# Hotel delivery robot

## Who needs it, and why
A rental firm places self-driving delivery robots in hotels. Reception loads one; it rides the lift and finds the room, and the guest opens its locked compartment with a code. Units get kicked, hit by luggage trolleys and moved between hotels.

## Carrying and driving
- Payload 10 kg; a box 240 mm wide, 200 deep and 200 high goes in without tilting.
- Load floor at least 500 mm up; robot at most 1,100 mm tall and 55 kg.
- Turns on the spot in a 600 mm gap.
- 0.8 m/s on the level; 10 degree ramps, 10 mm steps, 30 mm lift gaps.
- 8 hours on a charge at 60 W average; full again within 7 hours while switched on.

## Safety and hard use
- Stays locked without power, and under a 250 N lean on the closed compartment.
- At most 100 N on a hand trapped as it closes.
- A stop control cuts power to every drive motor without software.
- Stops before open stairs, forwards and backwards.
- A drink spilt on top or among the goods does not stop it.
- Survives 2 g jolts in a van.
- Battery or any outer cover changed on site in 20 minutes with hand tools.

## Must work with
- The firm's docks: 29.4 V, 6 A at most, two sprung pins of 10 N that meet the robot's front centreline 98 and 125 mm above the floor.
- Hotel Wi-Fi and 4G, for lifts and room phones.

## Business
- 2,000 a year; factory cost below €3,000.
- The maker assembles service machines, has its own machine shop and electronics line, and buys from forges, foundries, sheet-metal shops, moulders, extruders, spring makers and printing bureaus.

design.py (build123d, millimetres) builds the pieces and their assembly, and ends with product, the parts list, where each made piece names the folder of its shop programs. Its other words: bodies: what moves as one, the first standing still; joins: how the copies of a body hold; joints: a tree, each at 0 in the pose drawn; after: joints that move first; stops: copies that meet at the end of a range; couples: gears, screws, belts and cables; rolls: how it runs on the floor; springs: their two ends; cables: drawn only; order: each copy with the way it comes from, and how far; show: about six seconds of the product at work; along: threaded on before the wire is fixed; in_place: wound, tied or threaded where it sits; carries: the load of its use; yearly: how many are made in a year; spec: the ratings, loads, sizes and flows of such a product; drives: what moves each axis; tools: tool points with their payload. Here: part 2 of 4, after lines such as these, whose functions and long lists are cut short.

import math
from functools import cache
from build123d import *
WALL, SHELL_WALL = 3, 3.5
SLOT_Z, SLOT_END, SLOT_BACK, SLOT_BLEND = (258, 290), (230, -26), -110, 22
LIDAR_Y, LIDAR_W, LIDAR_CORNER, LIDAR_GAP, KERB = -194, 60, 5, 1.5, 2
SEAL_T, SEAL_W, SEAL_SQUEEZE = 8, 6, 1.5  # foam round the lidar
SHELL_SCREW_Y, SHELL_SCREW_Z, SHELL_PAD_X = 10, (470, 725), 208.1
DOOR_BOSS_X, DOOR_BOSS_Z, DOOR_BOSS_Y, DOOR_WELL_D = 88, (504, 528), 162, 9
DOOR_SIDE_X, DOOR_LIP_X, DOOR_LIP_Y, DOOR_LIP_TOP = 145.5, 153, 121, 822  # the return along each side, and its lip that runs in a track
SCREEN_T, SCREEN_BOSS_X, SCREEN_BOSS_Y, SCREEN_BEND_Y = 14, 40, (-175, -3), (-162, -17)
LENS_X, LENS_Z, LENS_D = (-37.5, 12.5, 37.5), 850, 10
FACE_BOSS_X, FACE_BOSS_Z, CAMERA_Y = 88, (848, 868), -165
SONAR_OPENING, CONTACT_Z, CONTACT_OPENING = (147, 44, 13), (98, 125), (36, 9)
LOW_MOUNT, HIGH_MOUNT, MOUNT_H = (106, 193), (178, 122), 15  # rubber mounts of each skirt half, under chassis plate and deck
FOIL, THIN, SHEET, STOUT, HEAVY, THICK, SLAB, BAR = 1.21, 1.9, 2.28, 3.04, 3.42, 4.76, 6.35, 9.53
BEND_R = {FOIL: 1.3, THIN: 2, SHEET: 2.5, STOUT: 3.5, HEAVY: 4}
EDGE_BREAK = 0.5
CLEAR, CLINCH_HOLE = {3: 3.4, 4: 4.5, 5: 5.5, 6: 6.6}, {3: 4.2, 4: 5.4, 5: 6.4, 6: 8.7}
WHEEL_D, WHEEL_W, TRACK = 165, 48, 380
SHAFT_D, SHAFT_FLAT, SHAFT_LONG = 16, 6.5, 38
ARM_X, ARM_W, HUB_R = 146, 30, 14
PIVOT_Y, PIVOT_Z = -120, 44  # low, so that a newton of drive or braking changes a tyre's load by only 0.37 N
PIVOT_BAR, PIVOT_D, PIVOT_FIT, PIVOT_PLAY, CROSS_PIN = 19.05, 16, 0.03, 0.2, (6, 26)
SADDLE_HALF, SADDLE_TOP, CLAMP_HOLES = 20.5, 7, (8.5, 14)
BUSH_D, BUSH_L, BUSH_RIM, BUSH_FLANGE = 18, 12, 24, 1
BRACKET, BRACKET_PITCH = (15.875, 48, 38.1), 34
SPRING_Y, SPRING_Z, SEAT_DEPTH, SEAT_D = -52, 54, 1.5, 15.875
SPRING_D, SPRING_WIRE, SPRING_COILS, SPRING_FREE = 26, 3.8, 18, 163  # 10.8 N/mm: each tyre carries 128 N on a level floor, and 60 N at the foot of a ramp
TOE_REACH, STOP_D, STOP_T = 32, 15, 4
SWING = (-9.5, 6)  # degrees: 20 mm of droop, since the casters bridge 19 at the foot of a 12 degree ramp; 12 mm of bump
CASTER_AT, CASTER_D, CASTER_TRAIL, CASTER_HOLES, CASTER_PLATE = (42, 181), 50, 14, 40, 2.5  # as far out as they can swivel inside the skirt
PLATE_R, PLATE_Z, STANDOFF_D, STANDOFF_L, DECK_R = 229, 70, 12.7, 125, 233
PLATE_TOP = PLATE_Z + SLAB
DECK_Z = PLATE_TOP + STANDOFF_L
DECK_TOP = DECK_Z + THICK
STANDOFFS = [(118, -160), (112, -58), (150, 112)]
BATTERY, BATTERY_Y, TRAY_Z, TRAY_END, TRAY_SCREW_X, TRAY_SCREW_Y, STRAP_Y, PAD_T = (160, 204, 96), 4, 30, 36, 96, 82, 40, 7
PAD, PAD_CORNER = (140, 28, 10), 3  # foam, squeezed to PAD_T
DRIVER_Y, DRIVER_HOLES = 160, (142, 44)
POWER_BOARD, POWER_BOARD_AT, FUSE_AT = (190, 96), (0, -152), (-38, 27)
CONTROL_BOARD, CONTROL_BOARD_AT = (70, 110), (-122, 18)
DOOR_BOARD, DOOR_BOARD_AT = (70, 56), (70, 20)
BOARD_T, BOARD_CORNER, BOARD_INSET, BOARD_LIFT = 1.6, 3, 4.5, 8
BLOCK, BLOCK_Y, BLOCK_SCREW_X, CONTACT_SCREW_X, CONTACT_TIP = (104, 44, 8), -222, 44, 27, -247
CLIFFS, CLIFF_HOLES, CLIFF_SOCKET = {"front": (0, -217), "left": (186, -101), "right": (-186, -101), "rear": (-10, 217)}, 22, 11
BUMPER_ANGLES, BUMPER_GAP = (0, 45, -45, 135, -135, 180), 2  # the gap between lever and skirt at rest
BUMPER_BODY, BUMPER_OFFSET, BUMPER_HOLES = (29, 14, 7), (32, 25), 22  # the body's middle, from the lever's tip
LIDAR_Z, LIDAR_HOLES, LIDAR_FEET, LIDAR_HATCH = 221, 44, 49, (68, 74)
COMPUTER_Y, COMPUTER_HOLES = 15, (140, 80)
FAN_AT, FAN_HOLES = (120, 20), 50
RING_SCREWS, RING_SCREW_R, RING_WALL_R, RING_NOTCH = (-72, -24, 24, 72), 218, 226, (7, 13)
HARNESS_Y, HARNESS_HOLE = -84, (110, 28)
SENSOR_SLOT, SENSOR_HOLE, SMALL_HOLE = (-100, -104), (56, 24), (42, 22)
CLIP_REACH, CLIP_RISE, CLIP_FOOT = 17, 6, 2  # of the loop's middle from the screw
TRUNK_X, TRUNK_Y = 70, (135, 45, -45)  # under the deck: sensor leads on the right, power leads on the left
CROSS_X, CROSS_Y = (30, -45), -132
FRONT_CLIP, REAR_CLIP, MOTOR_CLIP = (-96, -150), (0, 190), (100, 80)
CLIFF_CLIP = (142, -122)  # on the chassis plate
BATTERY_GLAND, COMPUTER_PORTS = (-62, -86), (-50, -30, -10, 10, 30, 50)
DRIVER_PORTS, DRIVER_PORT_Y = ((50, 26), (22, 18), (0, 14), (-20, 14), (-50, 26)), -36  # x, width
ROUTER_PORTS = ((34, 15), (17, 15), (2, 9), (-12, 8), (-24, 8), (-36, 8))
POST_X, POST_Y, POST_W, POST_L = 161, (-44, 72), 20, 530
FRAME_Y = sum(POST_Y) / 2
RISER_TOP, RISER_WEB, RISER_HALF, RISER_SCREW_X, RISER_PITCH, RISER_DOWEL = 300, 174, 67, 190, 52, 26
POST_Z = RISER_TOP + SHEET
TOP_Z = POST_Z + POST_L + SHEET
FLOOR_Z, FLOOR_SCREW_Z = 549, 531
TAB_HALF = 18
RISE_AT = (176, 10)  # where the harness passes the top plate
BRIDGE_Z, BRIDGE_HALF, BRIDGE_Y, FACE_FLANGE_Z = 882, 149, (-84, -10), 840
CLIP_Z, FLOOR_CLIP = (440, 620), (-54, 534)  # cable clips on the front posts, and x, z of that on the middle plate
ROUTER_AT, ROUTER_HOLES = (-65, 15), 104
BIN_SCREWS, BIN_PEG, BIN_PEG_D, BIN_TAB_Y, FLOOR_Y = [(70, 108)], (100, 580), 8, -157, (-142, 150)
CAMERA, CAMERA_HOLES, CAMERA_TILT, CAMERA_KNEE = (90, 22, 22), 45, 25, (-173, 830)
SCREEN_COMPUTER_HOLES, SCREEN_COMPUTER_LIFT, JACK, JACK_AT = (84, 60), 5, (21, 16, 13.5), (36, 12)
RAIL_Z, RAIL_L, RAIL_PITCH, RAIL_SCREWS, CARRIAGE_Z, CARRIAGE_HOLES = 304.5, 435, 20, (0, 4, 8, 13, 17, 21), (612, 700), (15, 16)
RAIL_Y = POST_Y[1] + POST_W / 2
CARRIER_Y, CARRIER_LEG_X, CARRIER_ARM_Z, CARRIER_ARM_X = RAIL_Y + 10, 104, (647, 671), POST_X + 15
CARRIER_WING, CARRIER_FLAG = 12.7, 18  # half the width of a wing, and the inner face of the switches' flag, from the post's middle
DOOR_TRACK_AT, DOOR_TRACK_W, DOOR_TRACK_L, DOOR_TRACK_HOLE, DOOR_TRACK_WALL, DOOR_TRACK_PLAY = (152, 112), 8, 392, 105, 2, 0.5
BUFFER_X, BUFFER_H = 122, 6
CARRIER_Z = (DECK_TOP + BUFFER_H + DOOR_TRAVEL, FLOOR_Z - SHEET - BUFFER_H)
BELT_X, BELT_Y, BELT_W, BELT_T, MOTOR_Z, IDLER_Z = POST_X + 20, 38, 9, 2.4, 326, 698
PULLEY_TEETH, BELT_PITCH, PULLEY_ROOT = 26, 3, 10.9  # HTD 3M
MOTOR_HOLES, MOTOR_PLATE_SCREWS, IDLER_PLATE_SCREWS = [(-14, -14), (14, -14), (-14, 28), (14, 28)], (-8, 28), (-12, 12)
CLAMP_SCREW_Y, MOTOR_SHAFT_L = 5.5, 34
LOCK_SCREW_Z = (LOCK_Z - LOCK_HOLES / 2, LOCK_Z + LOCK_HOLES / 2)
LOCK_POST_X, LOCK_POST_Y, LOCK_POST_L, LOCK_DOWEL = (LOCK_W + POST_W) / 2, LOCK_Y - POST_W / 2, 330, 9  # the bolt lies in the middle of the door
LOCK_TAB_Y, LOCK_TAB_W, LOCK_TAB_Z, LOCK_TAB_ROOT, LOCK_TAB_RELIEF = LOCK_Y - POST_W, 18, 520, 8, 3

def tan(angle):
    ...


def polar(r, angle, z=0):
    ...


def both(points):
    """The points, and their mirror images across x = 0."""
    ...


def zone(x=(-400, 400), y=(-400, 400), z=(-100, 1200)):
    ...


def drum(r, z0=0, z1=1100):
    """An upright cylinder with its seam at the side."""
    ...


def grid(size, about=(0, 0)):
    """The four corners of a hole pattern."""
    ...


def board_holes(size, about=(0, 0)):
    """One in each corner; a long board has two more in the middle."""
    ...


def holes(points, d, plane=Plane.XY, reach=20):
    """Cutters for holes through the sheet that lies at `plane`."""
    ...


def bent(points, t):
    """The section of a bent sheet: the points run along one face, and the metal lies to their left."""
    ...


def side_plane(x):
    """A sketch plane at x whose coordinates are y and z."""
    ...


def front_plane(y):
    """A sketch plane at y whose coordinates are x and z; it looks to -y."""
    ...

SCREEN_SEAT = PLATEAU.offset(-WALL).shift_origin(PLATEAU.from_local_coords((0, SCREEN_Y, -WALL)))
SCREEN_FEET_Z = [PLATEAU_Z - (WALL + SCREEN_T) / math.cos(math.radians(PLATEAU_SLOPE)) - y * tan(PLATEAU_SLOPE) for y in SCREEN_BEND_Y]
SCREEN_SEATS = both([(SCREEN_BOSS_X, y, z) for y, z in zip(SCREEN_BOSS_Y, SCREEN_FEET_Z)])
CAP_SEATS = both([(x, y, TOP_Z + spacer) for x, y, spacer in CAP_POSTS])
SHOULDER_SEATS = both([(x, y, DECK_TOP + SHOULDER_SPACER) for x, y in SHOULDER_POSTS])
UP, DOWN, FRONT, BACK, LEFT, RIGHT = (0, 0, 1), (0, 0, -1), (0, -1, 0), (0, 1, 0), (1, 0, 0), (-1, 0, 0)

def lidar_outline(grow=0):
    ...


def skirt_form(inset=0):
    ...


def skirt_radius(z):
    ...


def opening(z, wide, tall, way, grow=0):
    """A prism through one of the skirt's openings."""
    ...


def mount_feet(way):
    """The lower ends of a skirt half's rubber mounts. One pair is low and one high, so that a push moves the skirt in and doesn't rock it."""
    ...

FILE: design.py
# ================================================================ running gear
# Both swing arms are pinned to one shaft, and swing as one cradle: the body cannot roll on its springs, and the wheels cannot toe.
AXLE_Z = WHEEL_D / 2
HUB = (PIVOT_Y, PIVOT_Z - AXLE_Z)  # the pivot, seen from the axle
SADDLE_W, SPRING_SEAT_D, SPRING_FITTED = SHAFT_D + 0.04, SPRING_D + 1, DECK_Z - SPRING_Z
ARM_WEB, ARM_DRAFT, ARM_STOCK, ARM_THREAD, ARM_DRILL = 4, 1.5, 0.6, 13, 16
PLATFORM_Z = SPRING_Z + SEAT_DEPTH - AXLE_Z
BRACKET_X = ARM_X - ARM_W / 2 - PIVOT_PLAY - BUSH_FLANGE - BRACKET[0] / 2
BRACKET_SCREWS = both([(BRACKET_X, PIVOT_Y + k * BRACKET_PITCH / 2) for k in (1, -1)])


def toe_top(reach):
    """A point on the face ahead of the pivot that lies flat on its rubber stop at full droop."""
    return tuple(Vector(HUB) + Vector(-reach, PLATE_Z - STOP_T - PIVOT_Z).rotate(Axis.Z, -SWING[0]))[:2]


def arm_outline():
    """The swing arm from the side, about the axle."""
    top, slot, floor, (y, z) = SADDLE_TOP + ARM_STOCK, SHAFT_D / 2 - 2 * ARM_STOCK, 2 * ARM_STOCK - SHAFT_FLAT, HUB
    with BuildSketch() as outline:
        Polygon(
            toe_top(TOE_REACH + 8), (y - TOE_REACH - 10, z + 8), (y - 4, z - 12), (-40, z - 12), (SADDLE_HALF + 2.5, -20), (SADDLE_HALF + 2.5, -4),
            (SADDLE_HALF, top), (slot, top), (slot, floor), (-slot, floor), (-slot, top), (-SADDLE_HALF, top), (-SADDLE_HALF - 3, -10),
            (SPRING_Y + 19, PLATFORM_Z), (y + 5, PLATFORM_Z), (y - 8, z + 12), toe_top(TOE_REACH - 9), align=None,
        )
        fillet(vertices(), 1.5)
        with Locations(HUB):
            Circle(HUB_R)
    return outline.sketch


def arm_pockets():
    with BuildSketch() as pockets:
        Polygon((-157, -29), (-128, -44), (-128, -31), (-145, -23.8), align=None)
        Polygon((-112, -46.5), (-82, -46.5), (-82, -31), (-112, -31), align=None)
        with Locations(HUB):
            Circle(HUB_R - 1.5, mode=Mode.SUBTRACT)
        Polygon((-78, -46.5), (-54, -46.5), (-54, -32.5), (-78, -32.5), align=None)
        Polygon((-50, -46.5), (-41, -46.5), (-20, -36.3), (-20, -13), (-31, -30.5), (-35, -32.5), (-50, -32.5), align=None)
        Polygon((-16, -34.4), (19, -17.4), (19, -13), (9.5, -13), (9.5, -9.6), (-9.5, -9.6), (-9.5, -13), (-16, -13), align=None)
        fillet(vertices(), 1.2)
    return pockets.sketch


def clamp_holes():
    return grid([2 * c for c in CLAMP_HOLES])


def saddle_cores():
    """Pins for the four screw holes, and a blade between each pair, that keep the saddle's walls even."""
    top, taper = SADDLE_TOP + ARM_STOCK, ARM_DRILL * tan(2)
    with BuildPart() as cores:
        for y in (CLAMP_HOLES[1], -CLAMP_HOLES[1]):
            for z, less in ((top, 0), (top - ARM_DRILL, taper)):
                with BuildSketch(Plane((0, y, z))):
                    RectangleRounded(6.5 - 2 * less, 8.5 - 2 * less, 1.8 - less)
            loft()
        add([Solid.make_cone(2.3, 2.3 - taper, ARM_DRILL, Plane((x, y, top), z_dir=DOWN)) for x, y in clamp_holes()])
    return cores.part


@cache
def arm_casting():
    """Die cast, parted at x = 0, with stock on the saddle and in the pivot bore, whose lead-ins are cast."""
    bore = PIVOT_D / 2 - 0.4
    with BuildPart() as arm:
        extrude(Plane.YZ * arm_outline(), amount=ARM_W / 2, dir=(1, 0, 0), taper=ARM_DRAFT)
        for outline in arm_pockets().faces():
            pocket = extrude(side_plane(ARM_WEB / 2) * outline, amount=ARM_W / 2, dir=(1, 0, 0), taper=-2.5, mode=Mode.PRIVATE)
            add(pocket.fillet(0.8, pocket.faces().sort_by(Axis.X)[0].edges()), mode=Mode.SUBTRACT)
        add(Solid.make_cone(bore - 0.5, bore, ARM_W / 2, Plane((0, *HUB), z_dir=(1, 0, 0))), mode=Mode.SUBTRACT)
        add(Solid.make_cone(bore - 1, bore + 1, 2, Plane((ARM_W / 2 - 2, *HUB), z_dir=(1, 0, 0))), mode=Mode.SUBTRACT)
        mirror(about=Plane.YZ)
        add(saddle_cores(), mode=Mode.SUBTRACT)
    return arm.part


def make_swing_arm():
    half, mouth = SADDLE_W / 2, SADDLE_TOP - EDGE_BREAK
    with BuildPart() as arm:
        add(arm_casting())
        add(zone(y=(-40, 40), z=(SADDLE_TOP, 20)), mode=Mode.SUBTRACT)
        with BuildSketch(Plane.YZ):  # seat of the 16 mm shaft and its flat, with a lead-in
            flank = [(half, -SHAFT_FLAT), (half, mouth), (half + 1, mouth + 1)]
            Polygon(*flank, *((-y, z) for y, z in flank[::-1]), align=None)
        extrude(amount=ARM_W, both=True, mode=Mode.SUBTRACT)
        add(holes(clamp_holes(), 6, Plane.XY.offset(SADDLE_TOP), ARM_THREAD), mode=Mode.SUBTRACT)
        add(holes(clamp_holes(), 5, Plane.XY.offset(SADDLE_TOP), ARM_DRILL), mode=Mode.SUBTRACT)
        add(holes([HUB], PIVOT_D, Plane.YZ), mode=Mode.SUBTRACT)
        add(holes([(0, HUB[0])], CROSS_PIN[0], Plane.XY.offset(HUB[1])), mode=Mode.SUBTRACT)
        add(Pos(0, SPRING_Y, PLATFORM_Z) * drum(SPRING_SEAT_D / 2, -SEAT_DEPTH, 5), mode=Mode.SUBTRACT)
    return arm.part


def make_clamp_plate():
    """Four screws at 5 N m, of which their locking patches take 1.2, press the shaft's flat into its seat with 12 kN; the seat would open at 55 N m."""
    with BuildPart() as plate:
        with BuildSketch():
            RectangleRounded(ARM_W + 3, 2 * SADDLE_HALF + 4, 4)
            with Locations(clamp_holes()):
                Circle(CLEAR[6] / 2, mode=Mode.SUBTRACT)
        extrude(amount=BAR)
    return plate.part


BRACKET_THREAD, BRACKET_DRILL = 15, 18


def make_pivot_bracket():
    """A block that hangs under the chassis plate, about the middle of its top."""
    bore = Plane((0, 0, PIVOT_Z - PLATE_Z), z_dir=(1, 0, 0))
    with BuildPart() as block:
        Box(*BRACKET, align=(Align.CENTER, Align.CENTER, Align.MAX))
        add(holes([(0, 0)], BUSH_D, bore), mode=Mode.SUBTRACT)
        chamfer(edges().filter_by(GeomType.CIRCLE).sort_by(Axis.X)[-1], EDGE_BREAK)
        screws = [(0, k * BRACKET_PITCH / 2) for k in (1, -1)]
        add(holes(screws, 6, reach=BRACKET_THREAD) + holes(screws, 5, reach=BRACKET_DRILL), mode=Mode.SUBTRACT)
    return block.part


PIVOT_END, PIVOT_SHOULDER, PIVOT_CHAMFER = ARM_X + ARM_W / 2, ARM_X - 33, 1


def make_pivot_shaft():
    with BuildPart() as shaft:
        Cylinder((PIVOT_D - PIVOT_FIT) / 2, 2 * PIVOT_END)
        chamfer(edges().filter_by(GeomType.CIRCLE), PIVOT_CHAMFER)
        Cylinder(PIVOT_BAR / 2, 2 * PIVOT_SHOULDER)
        add(holes([(0, ARM_X), (0, -ARM_X)], CROSS_PIN[0], Plane.YZ), mode=Mode.SUBTRACT)
    return shaft.part


def make_suspension_spring():
    with BuildPart() as spring:
        with BuildSketch():
            Circle(SPRING_D / 2)
            Circle(SPRING_D / 2 - SPRING_WIRE, mode=Mode.SUBTRACT)
        extrude(amount=SPRING_FITTED)
    return spring.part


# The floor of the spring's pocket meets the bump stop's rear edge at the end of the swing.
BUMP_Z = PIVOT_Z + (SPRING_Z - PIVOT_Z) / math.cos(math.radians(SWING[1])) + (SPRING_Y + STOP_D / 2 - PIVOT_Y) * tan(SWING[1])
SEAT_L = round(DECK_Z - BUMP_Z - STOP_T, 1)


def make_spring_seat():
    """Hangs from the deck inside the spring, guides it and carries the bump stop."""
    with BuildPart() as seat:
        Cylinder(SEAT_D / 2, SEAT_L, align=(Align.CENTER, Align.CENTER, Align.MAX))
        chamfer(edges().filter_by(GeomType.CIRCLE), EDGE_BREAK)
        add(holes([(0, 0)], 6, reach=STANDOFF_THREAD) + holes([(0, 0)], 5, reach=STANDOFF_DRILL), mode=Mode.SUBTRACT)
    return seat.part


def make_rubber_stop():
    with BuildPart() as stop:
        with BuildSketch():
            Circle(STOP_D / 2)
        extrude(amount=STOP_T)
    return stop.part


# ================================================================ base
CASTERS = [(x, y) for y in (-CASTER_AT[1], CASTER_AT[1]) for x in (CASTER_AT[0], -CASTER_AT[0])]
TRAY_HALF = BATTERY[0] / 2 + 2.5 + THIN
TRAY_SCREWS = grid((2 * TRAY_SCREW_X, 2 * TRAY_SCREW_Y), (0, BATTERY_Y))
STRAP_SCREWS = both([(TRAY_SCREW_X, STRAP_Y)])
BATTERY_Z = TRAY_Z + THIN
STRAP_RISE, LIDAR_RISE, CONTACT_RISE = BATTERY_Z + BATTERY[2] + PAD_T - PLATE_TOP, LIDAR_Z - DECK_Z, BLOCK_Y - CONTACT_TIP - FOIL
CLIFF_SCREWS = [(x + k * CLIFF_HOLES / 2, y) for x, y in CLIFFS.values() for k in (1, -1)]
DECK_SCREWS = both([*STANDOFFS, (ARM_X, SPRING_Y)])
MOUNT_FEET = mount_feet(-1)[:2] + mount_feet(1)[:2] + mount_feet(-1)[2:] + mount_feet(1)[2:]
LOW_MOUNTS, HIGH_MOUNTS = MOUNT_FEET[:4], MOUNT_FEET[4:]
RING_LUGS = [tuple(polar(RING_SCREW_R, a + turn))[:2] for turn in (0, 180) for a in RING_SCREWS]
RISER_SCREWS = both([(RISER_SCREW_X, FRAME_Y + k * RISER_PITCH) for k in (-1, 0, 1)])
DOWELS = [(side * RISER_SCREW_X, FRAME_Y + side * RISER_DOWEL) for side in (1, -1)] + [(LOCK_POST_X, LOCK_POST_Y - LOCK_DOWEL)]  # the last stands in a slot of the lock post
POSTS = both([(POST_X, y) for y in POST_Y])
LIDAR_SCREWS = both([(LIDAR_FEET, LIDAR_Y + k * 14) for k in (1, -1)])


def bumper_place(angle):
    """A switch stands on the chassis plate, turned over where that keeps its body clear of the access holes; the rear one, above the power button, hangs under the deck."""
    z = DECK_Z - BUMPER_BODY[2] / 2 if angle == 180 else PLATE_TOP + BUMPER_BODY[2] / 2
    return Pos(polar(skirt_radius(z) - WALL - BUMPER_GAP, angle, z)) * Rot(0, 0, angle) * Rot(0, 180 if angle % 180 < 90 and angle < 180 else 0, 0)


def clip_place(loop, toward, z=DECK_Z, way=DOWN):
    """A clip whose loop lies at that place, `toward` it from the screw."""
    return Location(Plane(Vector(*loop, z) - Vector(toward) * CLIP_REACH, x_dir=toward, z_dir=way))


BUMPERS = [bumper_place(angle) for angle in BUMPER_ANGLES]
BUMPER_SCREWS = [tuple((at * Pos(BUMPER_OFFSET[0] + k * BUMPER_HOLES / 2, BUMPER_OFFSET[1], 0)).position)[:2] for at in BUMPERS for k in (1, -1)]
PLATE_BUMPER_SCREWS, DECK_BUMPER_SCREWS = BUMPER_SCREWS[:-2], BUMPER_SCREWS[-2:]
PLATE_CLIPS = [clip_place(loop, BACK, PLATE_TOP, UP) for loop in both([CLIFF_CLIP])]
DECK_CLIPS = [
    *(clip_place((x, y), (x / TRUNK_X, 0, 0)) for x, y in both([(TRUNK_X, y) for y in TRUNK_Y])), *(clip_place((x, CROSS_Y), FRONT) for x in CROSS_X),
    *map(clip_place, both([MOTOR_CLIP]), (RIGHT, LEFT)), clip_place(FRONT_CLIP, RIGHT), clip_place(REAR_CLIP, BACK),
]


def harness_hole():
    with BuildSketch() as hole:
        with Locations((0, HARNESS_Y)):
            SlotOverall(*HARNESS_HOLE)
    return hole.sketch


def make_chassis_plate():
    with BuildPart() as plate:
        with BuildSketch():
            Circle(PLATE_R)
            with Locations(both([(TRACK / 2 - WHEEL_W / 2 - 2.5 + 50, 0)])):  # wheel wells
                RectangleRounded(100, WHEEL_D + 16, 4, mode=Mode.SUBTRACT)
            with Locations(both([(ARM_X + 10, -17)])):  # room for the springs and the arms' saddles
                RectangleRounded(60, 110, 6, mode=Mode.SUBTRACT)
            with Locations(both([(ARM_X - 26, 2)])):  # room for the motors' leads at full droop
                RectangleRounded(42, 28, 8, mode=Mode.SUBTRACT)
            with Locations((0, BATTERY_Y)):
                RectangleRounded(2 * TRAY_HALF + 4, BATTERY[1] + 8, 2, mode=Mode.SUBTRACT)
        extrude(amount=SLAB)
        add(holes(both(STANDOFFS) + BRACKET_SCREWS, CLEAR[6]), mode=Mode.SUBTRACT)
        add(holes([*CLIFFS.values(), *HIGH_MOUNTS], CLIFF_SOCKET), mode=Mode.SUBTRACT)  # a driver reaches the skirts' upper screws from below
        add(holes([p for at in CASTERS for p in grid((CASTER_HOLES, CASTER_HOLES), at)], 5), mode=Mode.SUBTRACT)
        add(holes(TRAY_SCREWS + STRAP_SCREWS + grid(DRIVER_HOLES, (0, DRIVER_Y)) + LOW_MOUNTS, 4), mode=Mode.SUBTRACT)
        add(holes(board_holes(POWER_BOARD, POWER_BOARD_AT) + CLIFF_SCREWS + PLATE_BUMPER_SCREWS + [tuple(at.position) for at in PLATE_CLIPS], 3), mode=Mode.SUBTRACT)
    return plate.part


def make_battery_tray():
    """Hangs under the chassis plate, so that the pack comes out downward with four screws; its ends hold the pack between foam pads."""
    rim, wide, end = PLATE_Z - THIN - TRAY_Z, TRAY_SCREW_X + 8, BATTERY[1] / 2 + PAD_T + THIN
    with BuildPart() as tray:
        section = bent([(-wide, rim), (-TRAY_HALF, rim), (-TRAY_HALF, 0), (TRAY_HALF, 0), (TRAY_HALF, rim), (wide, rim)], THIN)
        extrude(Plane.XZ * section, amount=BATTERY[1] / 2 - 4, both=True)
        extrude(Plane.YZ * bent([(-end, TRAY_END), (-end, 0), (end, 0), (end, TRAY_END)], THIN), amount=PAD[0] / 2 + 4, both=True)
        add(holes([(x, y - BATTERY_Y) for x, y in TRAY_SCREWS], CLEAR[4], Plane.XY.offset(rim), 5), mode=Mode.SUBTRACT)
    return tray.part


def make_battery_strap():
    rise, wide = STRAP_RISE, TRAY_SCREW_X + 8
    with BuildPart() as strap:
        half = TRAY_HALF - 0.5
        extrude(Plane.XZ * bent([(-wide, 0), (-half, 0), (-half, rise), (half, rise), (half, 0), (wide, 0)], THIN), amount=15, both=True)
        add(holes(both([(TRAY_SCREW_X, 0)]), CLEAR[4], reach=5), mode=Mode.SUBTRACT)
    return strap.part


def make_strap_pad():
    with BuildPart() as pad:
        with BuildSketch():
            RectangleRounded(*PAD[:2], PAD_CORNER)
        extrude(amount=PAD[2])
    return pad.part


STANDOFF_THREAD, STANDOFF_DRILL = 14, 18


def make_standoff():
    with BuildPart() as post:
        Cylinder(STANDOFF_D / 2, STANDOFF_L, align=(Align.CENTER, Align.CENTER, Align.MIN))
        chamfer(edges().filter_by(GeomType.CIRCLE), EDGE_BREAK)
        for end in (Plane.XY, Plane.XY.offset(STANDOFF_L)):
            add(holes([(0, 0)], 6, end, STANDOFF_THREAD) + holes([(0, 0)], 5, end, STANDOFF_DRILL), mode=Mode.SUBTRACT)
    return post.part


def make_deck():
    with BuildPart() as deck:
        with BuildSketch():
            Circle(DECK_R)
            add(harness_hole(), mode=Mode.SUBTRACT)
            with Locations(SENSOR_SLOT):
                SlotOverall(*SENSOR_HOLE, mode=Mode.SUBTRACT)
            with Locations((0, LIDAR_Y - LIDAR_W / 2 - 2)):  # the lidar and its plugs drop out through the deck
                RectangleRounded(*LIDAR_HATCH, 5, align=(Align.CENTER, Align.MIN), mode=Mode.SUBTRACT)
            with Locations(FAN_AT):
                Circle(27, mode=Mode.SUBTRACT)
        extrude(amount=THICK)
        add(holes(DECK_SCREWS, CLEAR[6]), mode=Mode.SUBTRACT)
        add(holes([(LOCK_POST_X, LOCK_POST_Y)], CLEAR[5]), mode=Mode.SUBTRACT)
        add(holes(RISER_SCREWS, CLINCH_HOLE[6]), mode=Mode.SUBTRACT)
        add(holes(DOWELS, 6), mode=Mode.SUBTRACT)
        add(holes(SHOULDER_SEATS, CLEAR[4]), mode=Mode.SUBTRACT)
        add(holes(RING_LUGS + HIGH_MOUNTS + LIDAR_SCREWS + grid(COMPUTER_HOLES, (0, COMPUTER_Y)) + grid((FAN_HOLES, FAN_HOLES), FAN_AT), 4), mode=Mode.SUBTRACT)
        add(holes(board_holes(CONTROL_BOARD, CONTROL_BOARD_AT) + DECK_BUMPER_SCREWS + [tuple(at.position) for at in DECK_CLIPS], 3), mode=Mode.SUBTRACT)
    return deck.part


def make_lidar_bracket():
    """Screwed to the deck from below, where it is reached with the front skirt off."""
    rise, half, wide = LIDAR_RISE, LIDAR_W / 2, LIDAR_FEET + 8
    with BuildPart() as bridge:
        extrude(Plane.XZ * bent([(-wide, 0), (-half, 0), (-half, rise), (half, rise), (half, 0), (wide, 0)], THIN), amount=22, both=True)
        add(holes([(x, y - LIDAR_Y) for x, y in LIDAR_SCREWS], CLEAR[4]), mode=Mode.SUBTRACT)
        add(holes(grid((LIDAR_HOLES, 30)), CLEAR[3], Plane.XY.offset(rise)), mode=Mode.SUBTRACT)
    return bridge.part


def make_charge_contact():
    """A bow of brass strip whose crown stands in the skirt's slot."""
    rise, half, wide = CONTACT_RISE, CONTACT_OPENING[0] / 2 - 2.5 - FOIL, CONTACT_SCREW_X + 6
    with BuildPart() as contact:
        extrude(Plane.XZ * bent([(-wide, 0), (-half, 0), (-half, rise), (half, rise), (half, 0), (wide, 0)], FOIL), amount=3.5, both=True)
        add(holes(both([(CONTACT_SCREW_X, 0)]), 3.2, reach=3), mode=Mode.SUBTRACT)
    return contact.part


def bare_board(size):
    with BuildPart() as board:
        with BuildSketch():
            RectangleRounded(*size, BOARD_CORNER)
            with Locations(board_holes(size)):
                Circle(1.6, mode=Mode.SUBTRACT)
        extrude(amount=BOARD_T)
    return board.part


def make_power_board():
    with BuildPart() as board:
        add(bare_board(POWER_BOARD))
        add(holes([FUSE_AT], 2.4), mode=Mode.SUBTRACT)  # for the fuse holder's peg
    return board.part


def make_control_board():
    return bare_board(CONTROL_BOARD)


def make_door_board():
    return bare_board(DOOR_BOARD)


# ================================================================ body frame
def make_riser():
    """A Z that lifts the frame over the lidar slot; x = 0 is the robot's axis."""
    rise = RISER_TOP - DECK_TOP - STOUT
    with BuildPart() as riser:
        section = bent([(POST_X - 16, rise), (RISER_WEB, rise), (RISER_WEB, 0), (RISER_SCREW_X + 9, 0)], STOUT)
        extrude(Plane.XZ * section, amount=RISER_HALF, both=True)
        chamfer(edges().filter_by(Axis.Z).group_by(Axis.X)[-1], 14)
        with BuildSketch(side_plane(RISER_WEB - 1)):
            with Locations((0, rise / 2 + 1)):
                RectangleRounded(70, 36, 10)
        extrude(amount=STOUT + 2, mode=Mode.SUBTRACT)
        add(holes([(RISER_SCREW_X, k * RISER_PITCH) for k in (-1, 0, 1)], CLEAR[6], reach=5), mode=Mode.SUBTRACT)
        with BuildSketch():  # a slot for the dowel, since the risers' spacing strays
            with Locations((RISER_SCREW_X, RISER_DOWEL)):
                SlotOverall(8, CLEAR[6])
        extrude(amount=STOUT, mode=Mode.SUBTRACT)
        add(holes([(POST_X, y - FRAME_Y) for y in POST_Y], CLEAR[5], Plane.XY.offset(rise), 5), mode=Mode.SUBTRACT)
    return riser.part


SLOT_LIP, SLOT_DEPTH, POST_THREAD, POST_CROSS_HOLE = 1.8, 6.3, 14, 5.2


def post_section():
    """20 x 20 profile with four 6 mm slots and a core hole for M5."""
    face = POST_W / 2
    half = [(face + 1, 3.1), (face - SLOT_LIP, 3.1), (face - SLOT_LIP, 5.5), (face - 3.4, 5.5), (face - SLOT_DEPTH, 2.6)]
    with BuildSketch() as section:
        RectangleRounded(POST_W, POST_W, 1.5)
        with PolarLocations(0, 4):
            Polygon(*half, *((x, -y) for x, y in half[::-1]), align=None, mode=Mode.SUBTRACT)
        Circle(2.1, mode=Mode.SUBTRACT)
    return section.sketch


def make_post():
    with BuildPart() as post:
        extrude(post_section(), amount=POST_L)
        for end in (Plane.XY, Plane.XY.offset(POST_L)):
            add(holes([(0, 0)], 5, end, POST_THREAD), mode=Mode.SUBTRACT)
        add(holes([(0, FLOOR_SCREW_Z - POST_Z)], POST_CROSS_HOLE, Plane.YZ), mode=Mode.SUBTRACT)  # the tip of the middle plate's screw sets that plate's height
    return post.part


def flange(root, fold, drop, span, along_x=False):
    """A flange of a frame plate: flat from root to the outer face at fold, then up or down to drop."""
    way = math.copysign(1, fold)
    points = [(root, 0), (fold, 0), (fold, drop)] if drop > 0 else [(fold, drop), (fold, SHEET), (root, SHEET)]
    section = bent(points if way > 0 else points[::-1], SHEET)
    plane, run = (side_plane(span[0]), (1, 0, 0)) if along_x else (front_plane(span[0]), (0, 1, 0))
    return Solid.extrude((plane * section).face(), Vector(run) * (span[1] - span[0]))


def shell_tabs(root, plate_z, screw_z):
    """The two tabs that the shells are screwed to."""
    drop = screw_z - plate_z
    with BuildPart() as tabs:
        add([flange(side * root, side * SHELL_PAD_X, drop - 9, (-TAB_HALF, TAB_HALF)) for side in (1, -1)])
        add(holes(both([(SHELL_SCREW_Y, drop)]), CLINCH_HOLE[4], Plane.YZ, 250), mode=Mode.SUBTRACT)
    return tabs.part


LOWER_PLATE_NUTS = board_holes(DOOR_BOARD, DOOR_BOARD_AT) + grid((ROUTER_HOLES, 40), ROUTER_AT)

def make_lower_plate():
    edge, end = POST_X + POST_W / 2 + 2, RAIL_Y + 3
    with BuildPart() as plate:
        with BuildSketch():
            Polygon((-edge, end), (-edge, -70), (-110, -125), (110, -125), (edge, -70), (edge, end), align=None)
            fillet(vertices(), 4)
            add(harness_hole(), mode=Mode.SUBTRACT)
        extrude(amount=SHEET)
        add(holes(POSTS, CLEAR[5]), mode=Mode.SUBTRACT)
        add(holes(LOWER_PLATE_NUTS, CLINCH_HOLE[3]), mode=Mode.SUBTRACT)
    return plate.part


FLOOR_FRONT = FLOOR_Y[0] - 8  # outer face of the middle plate's front flange
DOOR_TRACK_IN, DOOR_TRACK_Z = DOOR_TRACK_AT[0] - DOOR_TRACK_W / 2, TOP_Z - SHEET - DOOR_TRACK_L / 2  # a track's inner face, and its middle
DOOR_TRACK_SCREW_Z, DOOR_TRACK_TAB = DOOR_TRACK_Z - DOOR_TRACK_HOLE, (DOOR_TRACK_AT[1] - 8, DOOR_LIP_Y - 2)


def make_middle_plate():
    """Carries the bin, between the posts; a tab in its rear edge steadies the lock post."""
    inner, z, (front, rear) = POST_X - POST_W / 2, FLOOR_Z - SHEET, FLOOR_Y
    half = inner - 8
    with BuildPart() as plate:
        with BuildSketch():
            edge = [(half, front), (half, DOOR_TRACK_TAB[1]), (half - 8, DOOR_TRACK_TAB[1]), (half - 25, rear)]
            Polygon(*edge, *((-x, y) for x, y in edge[::-1]), align=None)
            fillet(vertices().filter_by(lambda v: v.Y < 0 or abs(v.X) < half - 1), 4)
            with Locations((LOCK_POST_X, LOCK_TAB_Y - LOCK_TAB_ROOT)):
                RectangleRounded(LOCK_TAB_W + 2 * LOCK_TAB_RELIEF, 2 * POST_W, 1, align=(Align.CENTER, Align.MIN), mode=Mode.SUBTRACT)
        extrude(amount=SHEET)
        add(flange(LOCK_TAB_Y - LOCK_TAB_ROOT, LOCK_TAB_Y, LOCK_TAB_Z - z - 9, (LOCK_POST_X - LOCK_TAB_W / 2, LOCK_POST_X + LOCK_TAB_W / 2), along_x=True))
        add(holes([(LOCK_POST_X, LOCK_TAB_Z - z)], CLEAR[5], front_plane(LOCK_TAB_Y), 4), mode=Mode.SUBTRACT)
        add(flange(front + 8, FLOOR_FRONT, FLOOR_CLIP[1] - z - 8, (20 - BIN_PEG[0], BIN_PEG[0] - 20), along_x=True))
        add([flange(front + 8, BIN_TAB_Y, BIN_PEG[1] - z + 10, (x - 12, x + 12), along_x=True) for x in (BIN_PEG[0], -BIN_PEG[0])])
        add([flange(side * (half - 2), side * DOOR_TRACK_IN, DOOR_TRACK_SCREW_Z - z - 9, DOOR_TRACK_TAB) for side in (1, -1)])
        for side in (1, -1):
            add([flange(side * (half - 2), side * inner, FLOOR_SCREW_Z - z - 10, span) for span in ((front + 28, -TAB_HALF - 6), (TAB_HALF + 6, RAIL_Y))])
        add(shell_tabs(half - 2, z, SHELL_SCREW_Z[0]))
        add(holes([(y, FLOOR_SCREW_Z - z) for y in POST_Y], CLEAR[5], Plane.YZ, inner + 1), mode=Mode.SUBTRACT)
        add(holes(both(BIN_SCREWS), CLINCH_HOLE[4], reach=5), mode=Mode.SUBTRACT)
        add(holes(both([(BIN_PEG[0], BIN_PEG[1] - z)]), BIN_PEG_D + 0.7, front_plane(BIN_TAB_Y), 4), mode=Mode.SUBTRACT)
        add(holes([(DOOR_TRACK_AT[1], DOOR_TRACK_SCREW_Z - z)], CLINCH_HOLE[4], Plane.YZ, inner), mode=Mode.SUBTRACT)
        add(holes([(FLOOR_CLIP[0], FLOOR_CLIP[1] - z)], CLINCH_HOLE[3], front_plane(FLOOR_FRONT), 4), mode=Mode.SUBTRACT)
    return plate.part


def make_top_plate():
    """A wing on each pair of posts, and a bridge over the bin whose front flange carries the cameras and the face."""
    z, half, root, (front, rear) = TOP_Z - SHEET, BRIDGE_HALF, POST_X - 5.5, BRIDGE_Y
    rise, tongue = BRIDGE_Z - z, FACE_BOSS_X + 10
    with BuildPart() as plate:
        with BuildSketch():
            Circle(199)
            with Locations((0, front)):
                Rectangle(2 * 196, RAIL_Y + 3 - front, align=(Align.CENTER, Align.MIN), mode=Mode.INTERSECT)
            Rectangle(2 * root, 400, mode=Mode.SUBTRACT)
            start, (y0, y1) = RAIL_Y + 3, DOOR_TRACK_TAB
            finger = [(root, start), (root + 20, start), (root + 3, y1), (DOOR_TRACK_IN - 0.5, y1), (DOOR_TRACK_IN - 0.5, y0)]  # holds a door track's upper end
            Polygon(*finger, align=None)
            Polygon(*((-x, y) for x, y in finger[::-1]), align=None)
            with Locations(both([RISE_AT])):  # for the harness
                SlotOverall(*SMALL_HOLE, rotation=90, mode=Mode.SUBTRACT)
        extrude(amount=SHEET)
        section = bent([(-root - 1, 0), (-half, 0), (-half, rise), (half, rise), (half, 0), (root + 1, 0)], SHEET)
        extrude(front_plane(front) * section, amount=rear - front, dir=(0, 1, 0))
        add(Pos(0, 0, rise) * flange(front + 2, CAMERA_Y, FACE_FLANGE_Z - BRIDGE_Z, (-tongue, tongue), along_x=True))
        add(shell_tabs(192, z, SHELL_SCREW_Z[1]))
        add(holes(POSTS, CLEAR[5], reach=5) + holes(CAP_SEATS + both([DOOR_TRACK_AT]), CLEAR[4], reach=5), mode=Mode.SUBTRACT)
        add(holes(both([(FACE_BOSS_X, h - z) for h in FACE_BOSS_Z]), CLINCH_HOLE[4], front_plane(CAMERA_Y), 4), mode=Mode.SUBTRACT)
        add(holes(both([(CAMERA_HOLES / 2, LENS_Z - z)]), CLEAR[3], front_plane(CAMERA_Y), 4), mode=Mode.SUBTRACT)
    return plate.part


CAMERA_LEDGE = Location((0, *CAMERA_KNEE), (CAMERA_TILT, 0, 0)) * Pos(0, -2 - CAMERA[1] / 2, 0)  # on the bracket's underside
CAMERA_BACK = CAMERA_Y + SHEET + THIN


def make_camera_bracket():
    """Hangs on the upper camera's screws, and tilts the lower camera toward the floor."""
    tip, corner = (CAMERA_LEDGE * Pos(0, -8, 0)).position, CAMERA_KNEE[1] + (CAMERA_BACK - CAMERA_KNEE[0]) * tan(CAMERA_TILT)
    with BuildPart() as bracket:
        extrude(Plane.YZ * bent([(tip.Y, tip.Z), (CAMERA_BACK, corner), (CAMERA_BACK, LENS_Z + 7)], THIN), amount=CAMERA_HOLES / 2 + 8, both=True)
        add(holes(both([(CAMERA_HOLES / 2, LENS_Z)]), CLEAR[3], front_plane(CAMERA_BACK), 4), mode=Mode.SUBTRACT)
        add(holes(both([(CAMERA_HOLES / 2, 0)]), CLEAR[3], Plane(CAMERA_LEDGE), 4), mode=Mode.SUBTRACT)
    return bracket.part


SCREEN_BACK = SCREEN_SEAT.offset(-SCREEN_T - THIN)
SCREEN_FIXINGS = grid(SCREEN_COMPUTER_HOLES)


def make_screen_bracket():
    """Holds the screen up against the cap; z = 0 is the underside of its rear foot."""
    (y0, y1), (z0, z1) = SCREEN_BEND_Y, (z - SCREEN_FEET_Z[1] + THIN for z in SCREEN_FEET_Z)
    with BuildPart() as bracket:
        extrude(Plane.YZ * bent([(SCREEN_BOSS_Y[1] + 7, z1), (y1, z1), (y0, z0), (SCREEN_BOSS_Y[0] - 7, z0)], THIN), amount=SCREEN_BOSS_X + 10, both=True)
        add(holes(SCREEN_SEATS, CLEAR[3], reach=40), mode=Mode.SUBTRACT)
        back = Plane(Pos(0, 0, THIN - SCREEN_FEET_Z[1]) * Location(SCREEN_BACK))
        add(holes(SCREEN_FIXINGS, CLEAR[3], back, 4), mode=Mode.SUBTRACT)
    return bracket.part


# ================================================================ door drive
STRAND_Y = BELT_Y + PULLEY_ROOT + BELT_T / 2
CLAMP_Z = sum(CARRIER_ARM_Z) / 2
CARRIAGE_SCREWS = [p for side in (1, -1) for z in CARRIAGE_Z for p in grid(CARRIAGE_HOLES, (side * POST_X, z))]


def make_door_carrier():
    """Reaches from the carriages to the door's foot; one arm takes the belt clamp, the other trips the limit switches."""
    leg, front, knee = CARRIER_LEG_X - HEAVY, DOOR_BOSS_Y - HEAVY, CARRIER_ARM_X - HEAVY
    inner, outer, flag, root = POST_X - CARRIER_WING, POST_X + CARRIER_WING, POST_X + CARRIER_FLAG, knee - BEND_R[HEAVY] - 1
    (low, high), (arm, top), tip = CARRIER_Z, CARRIER_ARM_Z, CARRIAGE_Z[1] + 16
    with BuildPart() as carrier:
        section = bent([(-POST_X, CARRIER_Y), (-leg, CARRIER_Y), (-leg, front), (leg, front), (leg, CARRIER_Y), (POST_X, CARRIER_Y)], HEAVY)
        extrude(Pos(0, 0, low) * section, amount=high - low, dir=UP)
        with BuildSketch(front_plane(CARRIER_Y + HEAVY)):
            Polygon((inner, low), (outer, low), (outer, arm - 5), (root, arm - 5), (root, top + 5), (outer, top + 5), (outer, tip), (inner, tip), align=None)
            Polygon((-outer, low), (-inner, low), (-inner, tip), (-outer, tip), align=None)
        extrude(amount=HEAVY)
        extrude(Pos(0, 0, arm) * bent([(POST_X, CARRIER_Y), (knee, CARRIER_Y), (knee, STRAND_Y - 11)], HEAVY), amount=top - arm, dir=UP)
        extrude(Pos(0, 0, arm) * bent([(-flag, POST_Y[1] - 10), (-flag, CARRIER_Y), (-POST_X, CARRIER_Y)], HEAVY), amount=top - arm, dir=UP)
        add(holes(CARRIAGE_SCREWS, CLEAR[3], front_plane(CARRIER_Y), 4), mode=Mode.SUBTRACT)
        add(holes(both([(DOOR_BOSS_X, z) for z in DOOR_BOSS_Z]), 4, front_plane(DOOR_BOSS_Y), 4), mode=Mode.SUBTRACT)
        add(holes([(STRAND_Y + k * CLAMP_SCREW_Y, CLAMP_Z) for k in (1, -1)], 3, side_plane(CARRIER_ARM_X), 4), mode=Mode.SUBTRACT)
    return carrier.part


DOOR_TRACK_THREAD, DOOR_TRACK_CORE = 12, 3.3


def door_track_section():
    """A channel for the door's lip, on a bar with a core hole for M4; about that hole."""
    front, back = (DOOR_LIP_Y - DOOR_TRACK_AT[1] + y for y in (-DOOR_TRACK_PLAY, WALL + DOOR_TRACK_PLAY))
    half, end = DOOR_TRACK_W / 2, back + DOOR_TRACK_WALL
    with BuildSketch() as section:
        Polygon((-half, -5), (half, -5), (half, end), (-half, end), (-half, back), (half - DOOR_TRACK_WALL, back), (half - DOOR_TRACK_WALL, front), (-half, front), align=None)
        fillet(vertices(), 0.5)
        Circle(DOOR_TRACK_CORE / 2, mode=Mode.SUBTRACT)
    return section.sketch


def make_door_track():
    """The black jamb beside the door. Both ends are alike, so that it serves either side."""
    with BuildPart() as track:
        extrude(door_track_section(), amount=DOOR_TRACK_L / 2, both=True)
        for k in (1, -1):
            add(holes([(0, 0)], 4, Plane.XY.offset(k * DOOR_TRACK_L / 2), DOOR_TRACK_THREAD), mode=Mode.SUBTRACT)
            add(holes([(0, k * DOOR_TRACK_HOLE)], CLEAR[4], Plane.YZ), mode=Mode.SUBTRACT)
    return track.part


BELT_REACH = POST_Y[1] - BELT_Y


def make_motor_plate():
    """About the motor's shaft."""
    with BuildPart() as plate:
        with BuildSketch():
            with Locations(((BELT_REACH + 10 - 21) / 2, 9)):
                RectangleRounded(BELT_REACH + 10 + 21, 58, 4)
            Circle(8, mode=Mode.SUBTRACT)
            with Locations(MOTOR_HOLES):
                Circle(CLEAR[4] / 2, mode=Mode.SUBTRACT)
            with Locations([(BELT_REACH, z) for z in MOTOR_PLATE_SCREWS]):
                Circle(CLEAR[5] / 2, mode=Mode.SUBTRACT)
        extrude(amount=SHEET)
    return plate.part


def make_idler_plate():
    """About the idler's axis; it slides along the post's slot to tension the belt."""
    with BuildPart() as plate:
        with BuildSketch():
            with Locations(((BELT_REACH + 10 - 14) / 2, 0)):
                RectangleRounded(BELT_REACH + 10 + 14, 40, 4)
            Circle(CLINCH_HOLE[5] / 2, mode=Mode.SUBTRACT)
            with Locations([(BELT_REACH, z) for z in IDLER_PLATE_SCREWS]):
                Circle(CLEAR[5] / 2, mode=Mode.SUBTRACT)
        extrude(amount=SHEET)
    return plate.part


def make_lock_post():
    """Stands inside the carrier's sweep, and leads a push on the locked door straight down into the deck"""
    with BuildPart() as post:
        extrude(post_section(), amount=LOCK_POST_L)
        add(holes([(0, 0)], 5, reach=POST_THREAD), mode=Mode.SUBTRACT)
        add(holes([(0, z - DECK_TOP) for z in LOCK_SCREW_Z], POST_CROSS_HOLE, Plane.YZ), mode=Mode.SUBTRACT)  # the tips of the lock's screws keep it from sliding down the slot
    return post.part


# ================================================================ standard parts
ON_FLOOR, HANGING = (Align.CENTER, Align.CENTER, Align.MIN), (Align.CENTER, Align.CENTER, Align.MAX)
HEADS = {  # diameter and height of the head, size of the key
    "ISO4017": {8: (13, 5.3, 13)},
    "ISO4762": {3: (5.5, 3, 2.5), 5: (8.5, 5, 4), 6: (10, 6, 5)},
    "ISO7380": {3: (5.7, 1.65, 2), 4: (7.6, 2.2, 2.5), 5: (9.5, 2.75, 3), 6: (10.5, 3.3, 4)},
    "ISO10642": {4: (8.96, 2.48, 2.5)},
    "TAPPING": {2.9: (5.5, 2.4, 2), 3.5: (6.6, 2.9, 2.5)},
}


@cache
def screw(name):
    """A standard screw, such as "ISO7380 M4x8"."""
    kind, size = name.split()
    d, length = map(float, size.lstrip("M").split("x"))
    head, high, key = HEADS[kind][d]
    crown = {
        "ISO4017": [(d / 2, 0), (head / 2, 0), (head / 2, high), (0, high)],
        "ISO4762": [(d / 2, 0), (head / 2, 0), (head / 2, 0.9 * high), (0.45 * head, high), (0, high)],
        "ISO7380": [(d / 2, 0), (head / 2, 0), (head / 2, 0.15 * high), (0.42 * head, 0.55 * high), (0.22 * head, high), (0, high)],
        "ISO10642": [(d / 2, -high), (head / 2, 0), (0, 0)],
        "TAPPING": [(d / 2, 0), (head / 2, 0), (head / 2, 0.55 * high), (0.33 * head, high), (0, high)],
    }[kind]
    tip = [(0.1 * d, -length), (d / 2, 0.8 * d - length)] if kind == "TAPPING" else [(0.38 * d, -length), (d / 2, 0.1 * d - length)]
    with BuildPart() as part:
        with BuildSketch(Plane.XZ):
            Polygon((0, -length), *tip, *crown, align=None)
        revolve(axis=Axis.Z)
        with BuildSketch(Plane.XY.offset(crown[-1][1])):
            if kind == "TAPPING":
                Rectangle(1.3 * key, 0.3 * key)
                Rectangle(0.3 * key, 1.3 * key)
            else:
                RegularPolygon(key / 2, 6, major_radius=False)
        if kind == "ISO4017":
            extrude(amount=-high)
        else:
            extrude(amount=-0.6 * high, mode=Mode.SUBTRACT)
    return part.part


def turned(*steps, bore=0):
    """A round part from (diameter, from, to) steps along z."""
    with BuildPart() as part:
        add([drum(d / 2, z0, z1) for d, z0, z1 in steps])
        if bore:
            Hole(bore / 2)
    return part.part


def make_hex_nut(d, flats, high, collar=0):
    with BuildPart() as nut:
        with BuildSketch():
            RegularPolygon(flats / 2, 6, major_radius=False)
        extrude(amount=high)
        if collar:
            add(drum(0.46 * flats, high, high + collar))
        Hole(d / 2)
    return nut.part


def make_hex_spacer(d, length):
    """Male below z = 0, female at the far end."""
    with BuildPart() as spacer:
        with BuildSketch():
            RegularPolygon({3: 5, 4: 7}[d] / 2, 6, major_radius=False)
        extrude(amount=length)
        add(drum(d / 2, -1.5 * d, 0))
        add(drum(d / 2, length - 2 * d - 0.5, length), mode=Mode.SUBTRACT)
    return spacer.part


def make_slot_nut(d):
    """For the posts' 6 mm slot; z = 0 is the post's face."""
    half = [(2.9, -0.6), (2.9, -SLOT_LIP), (5, -SLOT_LIP), (5, -3.3), (3.2, -5.2)]
    with BuildPart() as nut:
        with BuildSketch(Plane.XZ):
            Polygon(*half, *((-x, z) for x, z in half[::-1]), align=None)
        extrude(amount=5, both=True)
        Hole(d / 2)
    return nut.part


def make_buffer():
    with BuildPart() as foot:
        Cone(5, 6, BUFFER_H, align=HANGING)
    return foot.part


def make_grommet(size, t):
    """A rubber liner for a slot in a plate of that thickness, with a lip on each face; z = 0 is the plate's top."""
    with BuildPart() as liner:
        for grow, top, thick in ((4, 1.5, 1.5), (0, 0, t), (1.6, -t, 1.5)):
            with BuildSketch(Plane.XY.offset(top)):
                SlotOverall(size[0] + grow, size[1] + grow)
            extrude(amount=-thick)
        chamfer(faces().sort_by(Axis.Z)[0].edges(), 0.9)
        with BuildSketch(Plane.XY.offset(2)):
            SlotOverall(size[0] - 3, size[1] - 3)
        extrude(amount=-t - 4, mode=Mode.SUBTRACT)
    return liner.part


def make_clinch_nut(d):
    wide, high = {3: (6.3, 1.5), 4: (7.9, 2), 5: (8.7, 2), 6: (11, 4)}[d]
    return turned((CLINCH_HOLE[d], -0.9, 0), (wide, 0, high), bore=d)


def make_spring_pin(d, length):
    """ISO 8752, as it sits in its drilled hole."""
    with BuildPart() as pin:
        add(turned((d, 0, length), bore=0.6 * d))
        chamfer(edges().filter_by(GeomType.CIRCLE).group_by(Edge.radius)[-1], 0.6)
        Box(d, 0.8, length, align=(Align.MIN, Align.CENTER, Align.MIN), mode=Mode.SUBTRACT)
    return pin.part


def make_cable_clip():
    """About its screw; the leads pass along y, through a loop on the +x side, into which they are pressed by its slit."""
    near, far, top = CLIP_REACH - 10, CLIP_REACH + 10, 2 * CLIP_RISE
    with BuildPart() as clip:
        with BuildSketch(Plane.XZ):
            Polygon((-6, 0), (far, 0), (far, top), (near, top), (near, CLIP_FOOT), (-6, CLIP_FOOT), align=None)
            fillet(vertices().group_by(Axis.Y)[-1], 4)
            with Locations((CLIP_REACH, CLIP_RISE)):
                RectangleRounded(16, 8, 2, mode=Mode.SUBTRACT)
                Rectangle(1, top, align=(Align.CENTER, Align.MIN), mode=Mode.SUBTRACT)
        extrude(amount=5, both=True)
        add(holes([(0, 0)], CLEAR[3]), mode=Mode.SUBTRACT)
    return clip.part


def make_coupler(size, reach, _):
    """Joins two keyed plugs end to end, along y; about the screw in its ear."""
    with BuildPart() as coupler:
        with Locations((-5, 0, 0)):
            Box(reach + 5, 10, CLIP_FOOT, align=(Align.MIN, Align.CENTER, Align.MIN))
        with Locations((reach, 0, size[2] / 2)):
            Box(*size)
            with GridLocations(0, size[1], 1, 2):
                Box(size[0] - 4, size[1] / 2, size[2] - 4, mode=Mode.SUBTRACT)
        add(holes([(0, 0)], CLEAR[3]), mode=Mode.SUBTRACT)
    return coupler.part


def along_x(part):
    return part.rotate(Axis.Y, 90)


def make_wheel_stator():
    """Shaft and wound stator; the shaft points to -x, and the shoulders of its flat hold it on the arm."""
    end, arm = -WHEEL_W / 2 - SHAFT_LONG, ARM_X - TRACK / 2
    with BuildPart() as stator:
        add(along_x(turned((SHAFT_D, end, 18), (60, -5, 5))))
        add(along_x(turned((112, -14, 14)) - turned((60, -14, 14))))
        add(zone(x=(arm - ARM_W / 2 - 0.2, arm + ARM_W / 2 + 0.2), z=(-20, -SHAFT_FLAT)), mode=Mode.SUBTRACT)
        add(along_x(turned((8, end, 0))), mode=Mode.SUBTRACT)  # the lead's bore
    return stator.part


def make_wheel_rotor():
    """Magnet drum with both covers, which hold the ball bearings."""
    half = WHEEL_W / 2
    with BuildPart() as rotor:
        with BuildSketch():
            Polygon(
                (-half, 8.03), (-half, 24), (-half + 3, 30), (-half + 3, 58), (-half + 1, 60), (-half + 1, 66), (half - 1, 66), (half - 1, 60), (half - 3, 58), (half - 3, 30), (half, 24), (half, 0),
                (18.1, 0), (18.1, 8.03), (5.1, 8.03), (5.1, 20), (17, 22), (17, 56.6), (-17, 56.6), (-17, 22), (-5.1, 20), (-5.1, 8.03), align=None,
            )
        revolve(axis=Axis.X)
    return rotor.part


def make_tyre():
    with BuildPart() as tyre:
        with BuildSketch():
            with Locations((0, 66)):
                Rectangle(WHEEL_W, WHEEL_D / 2 - 66, align=(Align.CENTER, Align.MIN))
            fillet(vertices().group_by(Axis.Y)[-1], 9)
        revolve(axis=Axis.X)
    return tyre.part


CASTER_AXLE = (CASTER_TRAIL, CASTER_D / 2 - PLATE_Z)


def make_caster_plate():
    with BuildPart() as plate:
        with BuildSketch():
            RectangleRounded(CASTER_HOLES + 13, CASTER_HOLES + 13, 6)
            with GridLocations(CASTER_HOLES, CASTER_HOLES, 2, 2):
                Circle(CLEAR[5] / 2, mode=Mode.SUBTRACT)
        extrude(amount=-CASTER_PLATE)
        add(turned((36, -9, -CASTER_PLATE), (10, -13, -9), (18, -15, -12.6)))  # ball race and king pin
    return plate.part


def make_caster_fork():
    with BuildPart() as fork:
        add(turned((38, -12.55, -9.02), bore=10.06))
        for x in (-13.5, 11):
            with BuildSketch(side_plane(x)):
                Polygon((-12, -10), (12, -10), (CASTER_AXLE[0] + 8, CASTER_AXLE[1] + 1), (CASTER_AXLE[0] - 7.5, CASTER_AXLE[1] - 3), align=None)
                with Locations(CASTER_AXLE):
                    Circle(8.2)
            extrude(amount=2.5)
        add(Pos(0, *CASTER_AXLE) * along_x(turned((6, -15, 15))))
    return fork.part


def make_caster_wheel():
    with BuildPart() as wheel:
        add(along_x(turned((CASTER_D, -10, 10))))
        fillet(edges().filter_by(GeomType.CIRCLE), 4)
        add(along_x(turned((14, -10.9, 10.9))))
        add(along_x(turned((6.06, -12, 12))), mode=Mode.SUBTRACT)
    return wheel.part


def make_pivot_bush():
    with BuildPart() as bush:
        add(turned((BUSH_RIM, 0, BUSH_FLANGE), (BUSH_D + 0.04, BUSH_FLANGE - BUSH_L, 0), bore=PIVOT_D + 0.04))  # oversize, for the press fit
    return bush.part


def make_rubber_mount():
    with BuildPart() as mount:
        add(turned((15, -MOUNT_H, 0), (4, 0, 6)))
        add(drum(2, -MOUNT_H, 6.5 - MOUNT_H), mode=Mode.SUBTRACT)
    return mount.part


def cased(size, flanges, pattern, d, sockets=(), fins=0):
    """An electronics case on z = 0 with a foot of that width; sockets are (centre, size) of shrouds with their keyed mouths."""
    with BuildPart() as case:
        with BuildSketch():
            RectangleRounded(*size[:2], 4)
        extrude(amount=size[2])
        if flanges:
            with BuildSketch():
                RectangleRounded(flanges, size[1], 4)
            extrude(amount=2)
            add(holes(grid(pattern), CLEAR[d], reach=2), mode=Mode.SUBTRACT)
        if fins:
            with GridLocations(size[0] / (fins + 1), 0, fins, 1), Locations((0, 0, size[2])):
                Box(5, size[1], 10, mode=Mode.SUBTRACT)
        for at, (w, l, h) in sockets:
            with Locations(at):
                Box(w, l, h)
            up = at[2] >= size[2]
            with Locations(Vector(at) + ((0, 0, h / 2) if up else (0, math.copysign(l / 2, at[1]), 0))):
                Box(*((w - 2, l - 2, 4) if up else (w - 2, 4, h - 2)), mode=Mode.SUBTRACT)
    return case.part


def make_battery():
    """A sealed case; its leads leave by a gland."""
    with BuildPart() as pack:
        add(cased(BATTERY, 0, None, 0))
        add(Pos(*BATTERY_GLAND, BATTERY[2]) * turned((20, 0, 4), (16, 4, 10)))
    return pack.part


def make_wheel_driver():
    sockets = [((x, DRIVER_PORT_Y, 31), (w, 11, 20)) for x, w in DRIVER_PORTS]
    return cased((130, 96, 31), DRIVER_HOLES[0] + 10, DRIVER_HOLES, 4, sockets)


def make_computer():
    sockets = [((x, -56, 14), (14, 6, 12)) for x in COMPUTER_PORTS]
    return cased((128, 112, 46), COMPUTER_HOLES[0] + 12, COMPUTER_HOLES, 4, sockets, fins=11)


def make_router():
    sockets = [((x, -32, 11), (w, 6, 11)) for x, w in ROUTER_PORTS]
    return cased((92, 64, 24), ROUTER_HOLES + 9, (ROUTER_HOLES, 40), 3, sockets)


def make_screen_computer():
    with BuildPart() as board:
        with BuildSketch(Plane.XY.offset(SCREEN_COMPUTER_LIFT)):
            RectangleRounded(*(h + 8 for h in SCREEN_COMPUTER_HOLES), 3)
        extrude(amount=BOARD_T)
        with Locations(SCREEN_FIXINGS):
            Cylinder(3, SCREEN_COMPUTER_LIFT, align=ON_FLOOR)
        add(holes(SCREEN_FIXINGS, CLEAR[3]), mode=Mode.SUBTRACT)
        with Locations((0, 0, SCREEN_COMPUTER_LIFT + BOARD_T)):
            Box(30, 30, 8, align=ON_FLOOR)
            with Locations(both([(40, -12)]), (-40, 12), (0, 28), (0, -28)):
                Box(11, 11, 7, align=ON_FLOOR)
            with Locations((*JACK_AT, JACK[2] / 2)):  # the Ethernet jack opens sideways
                Box(*JACK)
                with Locations((JACK[0] / 2, 0)):
                    Box(JACK[0], 12, 9, mode=Mode.SUBTRACT)
    return board.part


def make_fan():
    with BuildPart() as fan:
        with BuildSketch():
            RectangleRounded(60, 60, 5)
            Circle(28, mode=Mode.SUBTRACT)
            Circle(13)
            with PolarLocations(20, 7):
                Rectangle(18, 2, rotation=25)
            with GridLocations(FAN_HOLES, FAN_HOLES, 2, 2):
                Circle(CLEAR[4] / 2, mode=Mode.SUBTRACT)
        extrude(amount=15)
    return fan.part


def make_lidar():
    base = SLOT_Z[0] + KERB - LIDAR_Z
    with BuildPart() as lidar:
        extrude(lidar_outline(), amount=base)
        chamfer(edges().group_by(Axis.Z)[-1], SEAL_SQUEEZE)
        with Locations((0, 0, base)):
            Cone(27, 23, 26, align=ON_FLOOR)
        with Locations((0, LIDAR_W / 2, 12)):
            Box(26, 16, 14)
        add(holes(grid((LIDAR_HOLES, 30)), 3, reach=6), mode=Mode.SUBTRACT)
    return lidar.part


def make_depth_camera():
    """About the middle of its back; it looks to -y."""
    with BuildPart() as camera:
        with BuildSketch(Plane.XZ):
            RectangleRounded(CAMERA[0], CAMERA[2], 6)
        extrude(amount=CAMERA[1])
        add(holes([(x, 0) for x in LENS_X], LENS_D - 2, front_plane(-CAMERA[1]), 1), mode=Mode.SUBTRACT)
        add(holes(both([(CAMERA_HOLES / 2, 0)]), 3, Plane.XZ, 5.5), mode=Mode.SUBTRACT)
        add(holes(both([(CAMERA_HOLES / 2, -CAMERA[1] / 2)]), 3, Plane.XY.offset(CAMERA[2] / 2), 5.5), mode=Mode.SUBTRACT)
        with Locations((-CAMERA[0] / 2, -7, 0)):
            Box(8, 5, 9)
    return camera.part


def make_skirt_sensor(size, way, dip=0):
    """A range sensor whose nose fills an opening of the skirt; one that watches the floor has two lenses that look down."""
    z, wide, tall = size
    with BuildPart() as sensor:
        add(opening(*size, way, -0.2) & skirt_form(0.4))
        add(zone(x=(-wide / 2 - 5, wide / 2 + 5), y=sorted((way * 230, way * 260)), z=(z - tall / 2 - 3, z + tall / 2 + 3)) & skirt_form(WALL + 0.02))
        with Locations((0, way * 230, z)):  # its socket
            Box(10, 8, 4.5, mode=Mode.SUBTRACT)
        if dip:
            add(holes(both([(wide / 4, 0)]), tall - 2.5, Plane((0, way * skirt_radius(z), z), x_dir=LEFT, z_dir=(0, way, -tan(dip))), 3), mode=Mode.SUBTRACT)
    return sensor.part


def make_panel_button(d, depth):
    with BuildPart() as button:
        add(turned((d + 2, 0, 1.2), (d, -12, 0), (d - 2, -depth, -12)))
        add(turned((d - 2, 0.4, 1.2), bore=d - 3), mode=Mode.SUBTRACT)  # the gap round its flush face
        with Locations((0, 0, -depth)):  # its socket
            Box(d - 5, 4.5, 8, mode=Mode.SUBTRACT)
    return button.part


def make_cliff_sensor():
    """Hangs under the chassis plate, with its socket up through it."""
    with BuildPart() as sensor:
        Box(CLIFF_HOLES + 8, 10, 2, align=HANGING)
        Box(CLIFF_HOLES - 8, 10, 12, align=HANGING)
        Box(8, 5, SLAB, align=ON_FLOOR)
        with Locations((0, 0, SLAB)):
            Box(6.5, 3.5, 8, mode=Mode.SUBTRACT)
        add(holes(both([(3.5, 0)]), 5, Plane.XY.offset(-12), 1), mode=Mode.SUBTRACT)
        add(holes(both([(CLIFF_HOLES / 2, 0)]), CLEAR[3]), mode=Mode.SUBTRACT)
    return sensor.part


def make_bumper_switch():
    """About the tip of its leaf, which faces the skirt at -y. It trips after 1.5 mm, and the leaf gives for the rest of the skirt's 10 mm."""
    (x, y), (long, wide, high) = BUMPER_OFFSET, BUMPER_BODY
    root = Vector(x + long / 2 - 2, y - wide / 2 + 0.5)
    with BuildPart() as switch:
        with BuildSketch():
            with Locations(BUMPER_OFFSET):
                RectangleRounded(long, wide, 2)
                with GridLocations(BUMPER_HOLES, 0, 2, 1):
                    Circle(CLEAR[3] / 2, mode=Mode.SUBTRACT)
        extrude(amount=high / 2, both=True)
        with BuildSketch():
            Polygon((0, 0), root, root - (1.5, 0), (0, 0.6), align=None)
        extrude(amount=2, both=True)
    return switch.part
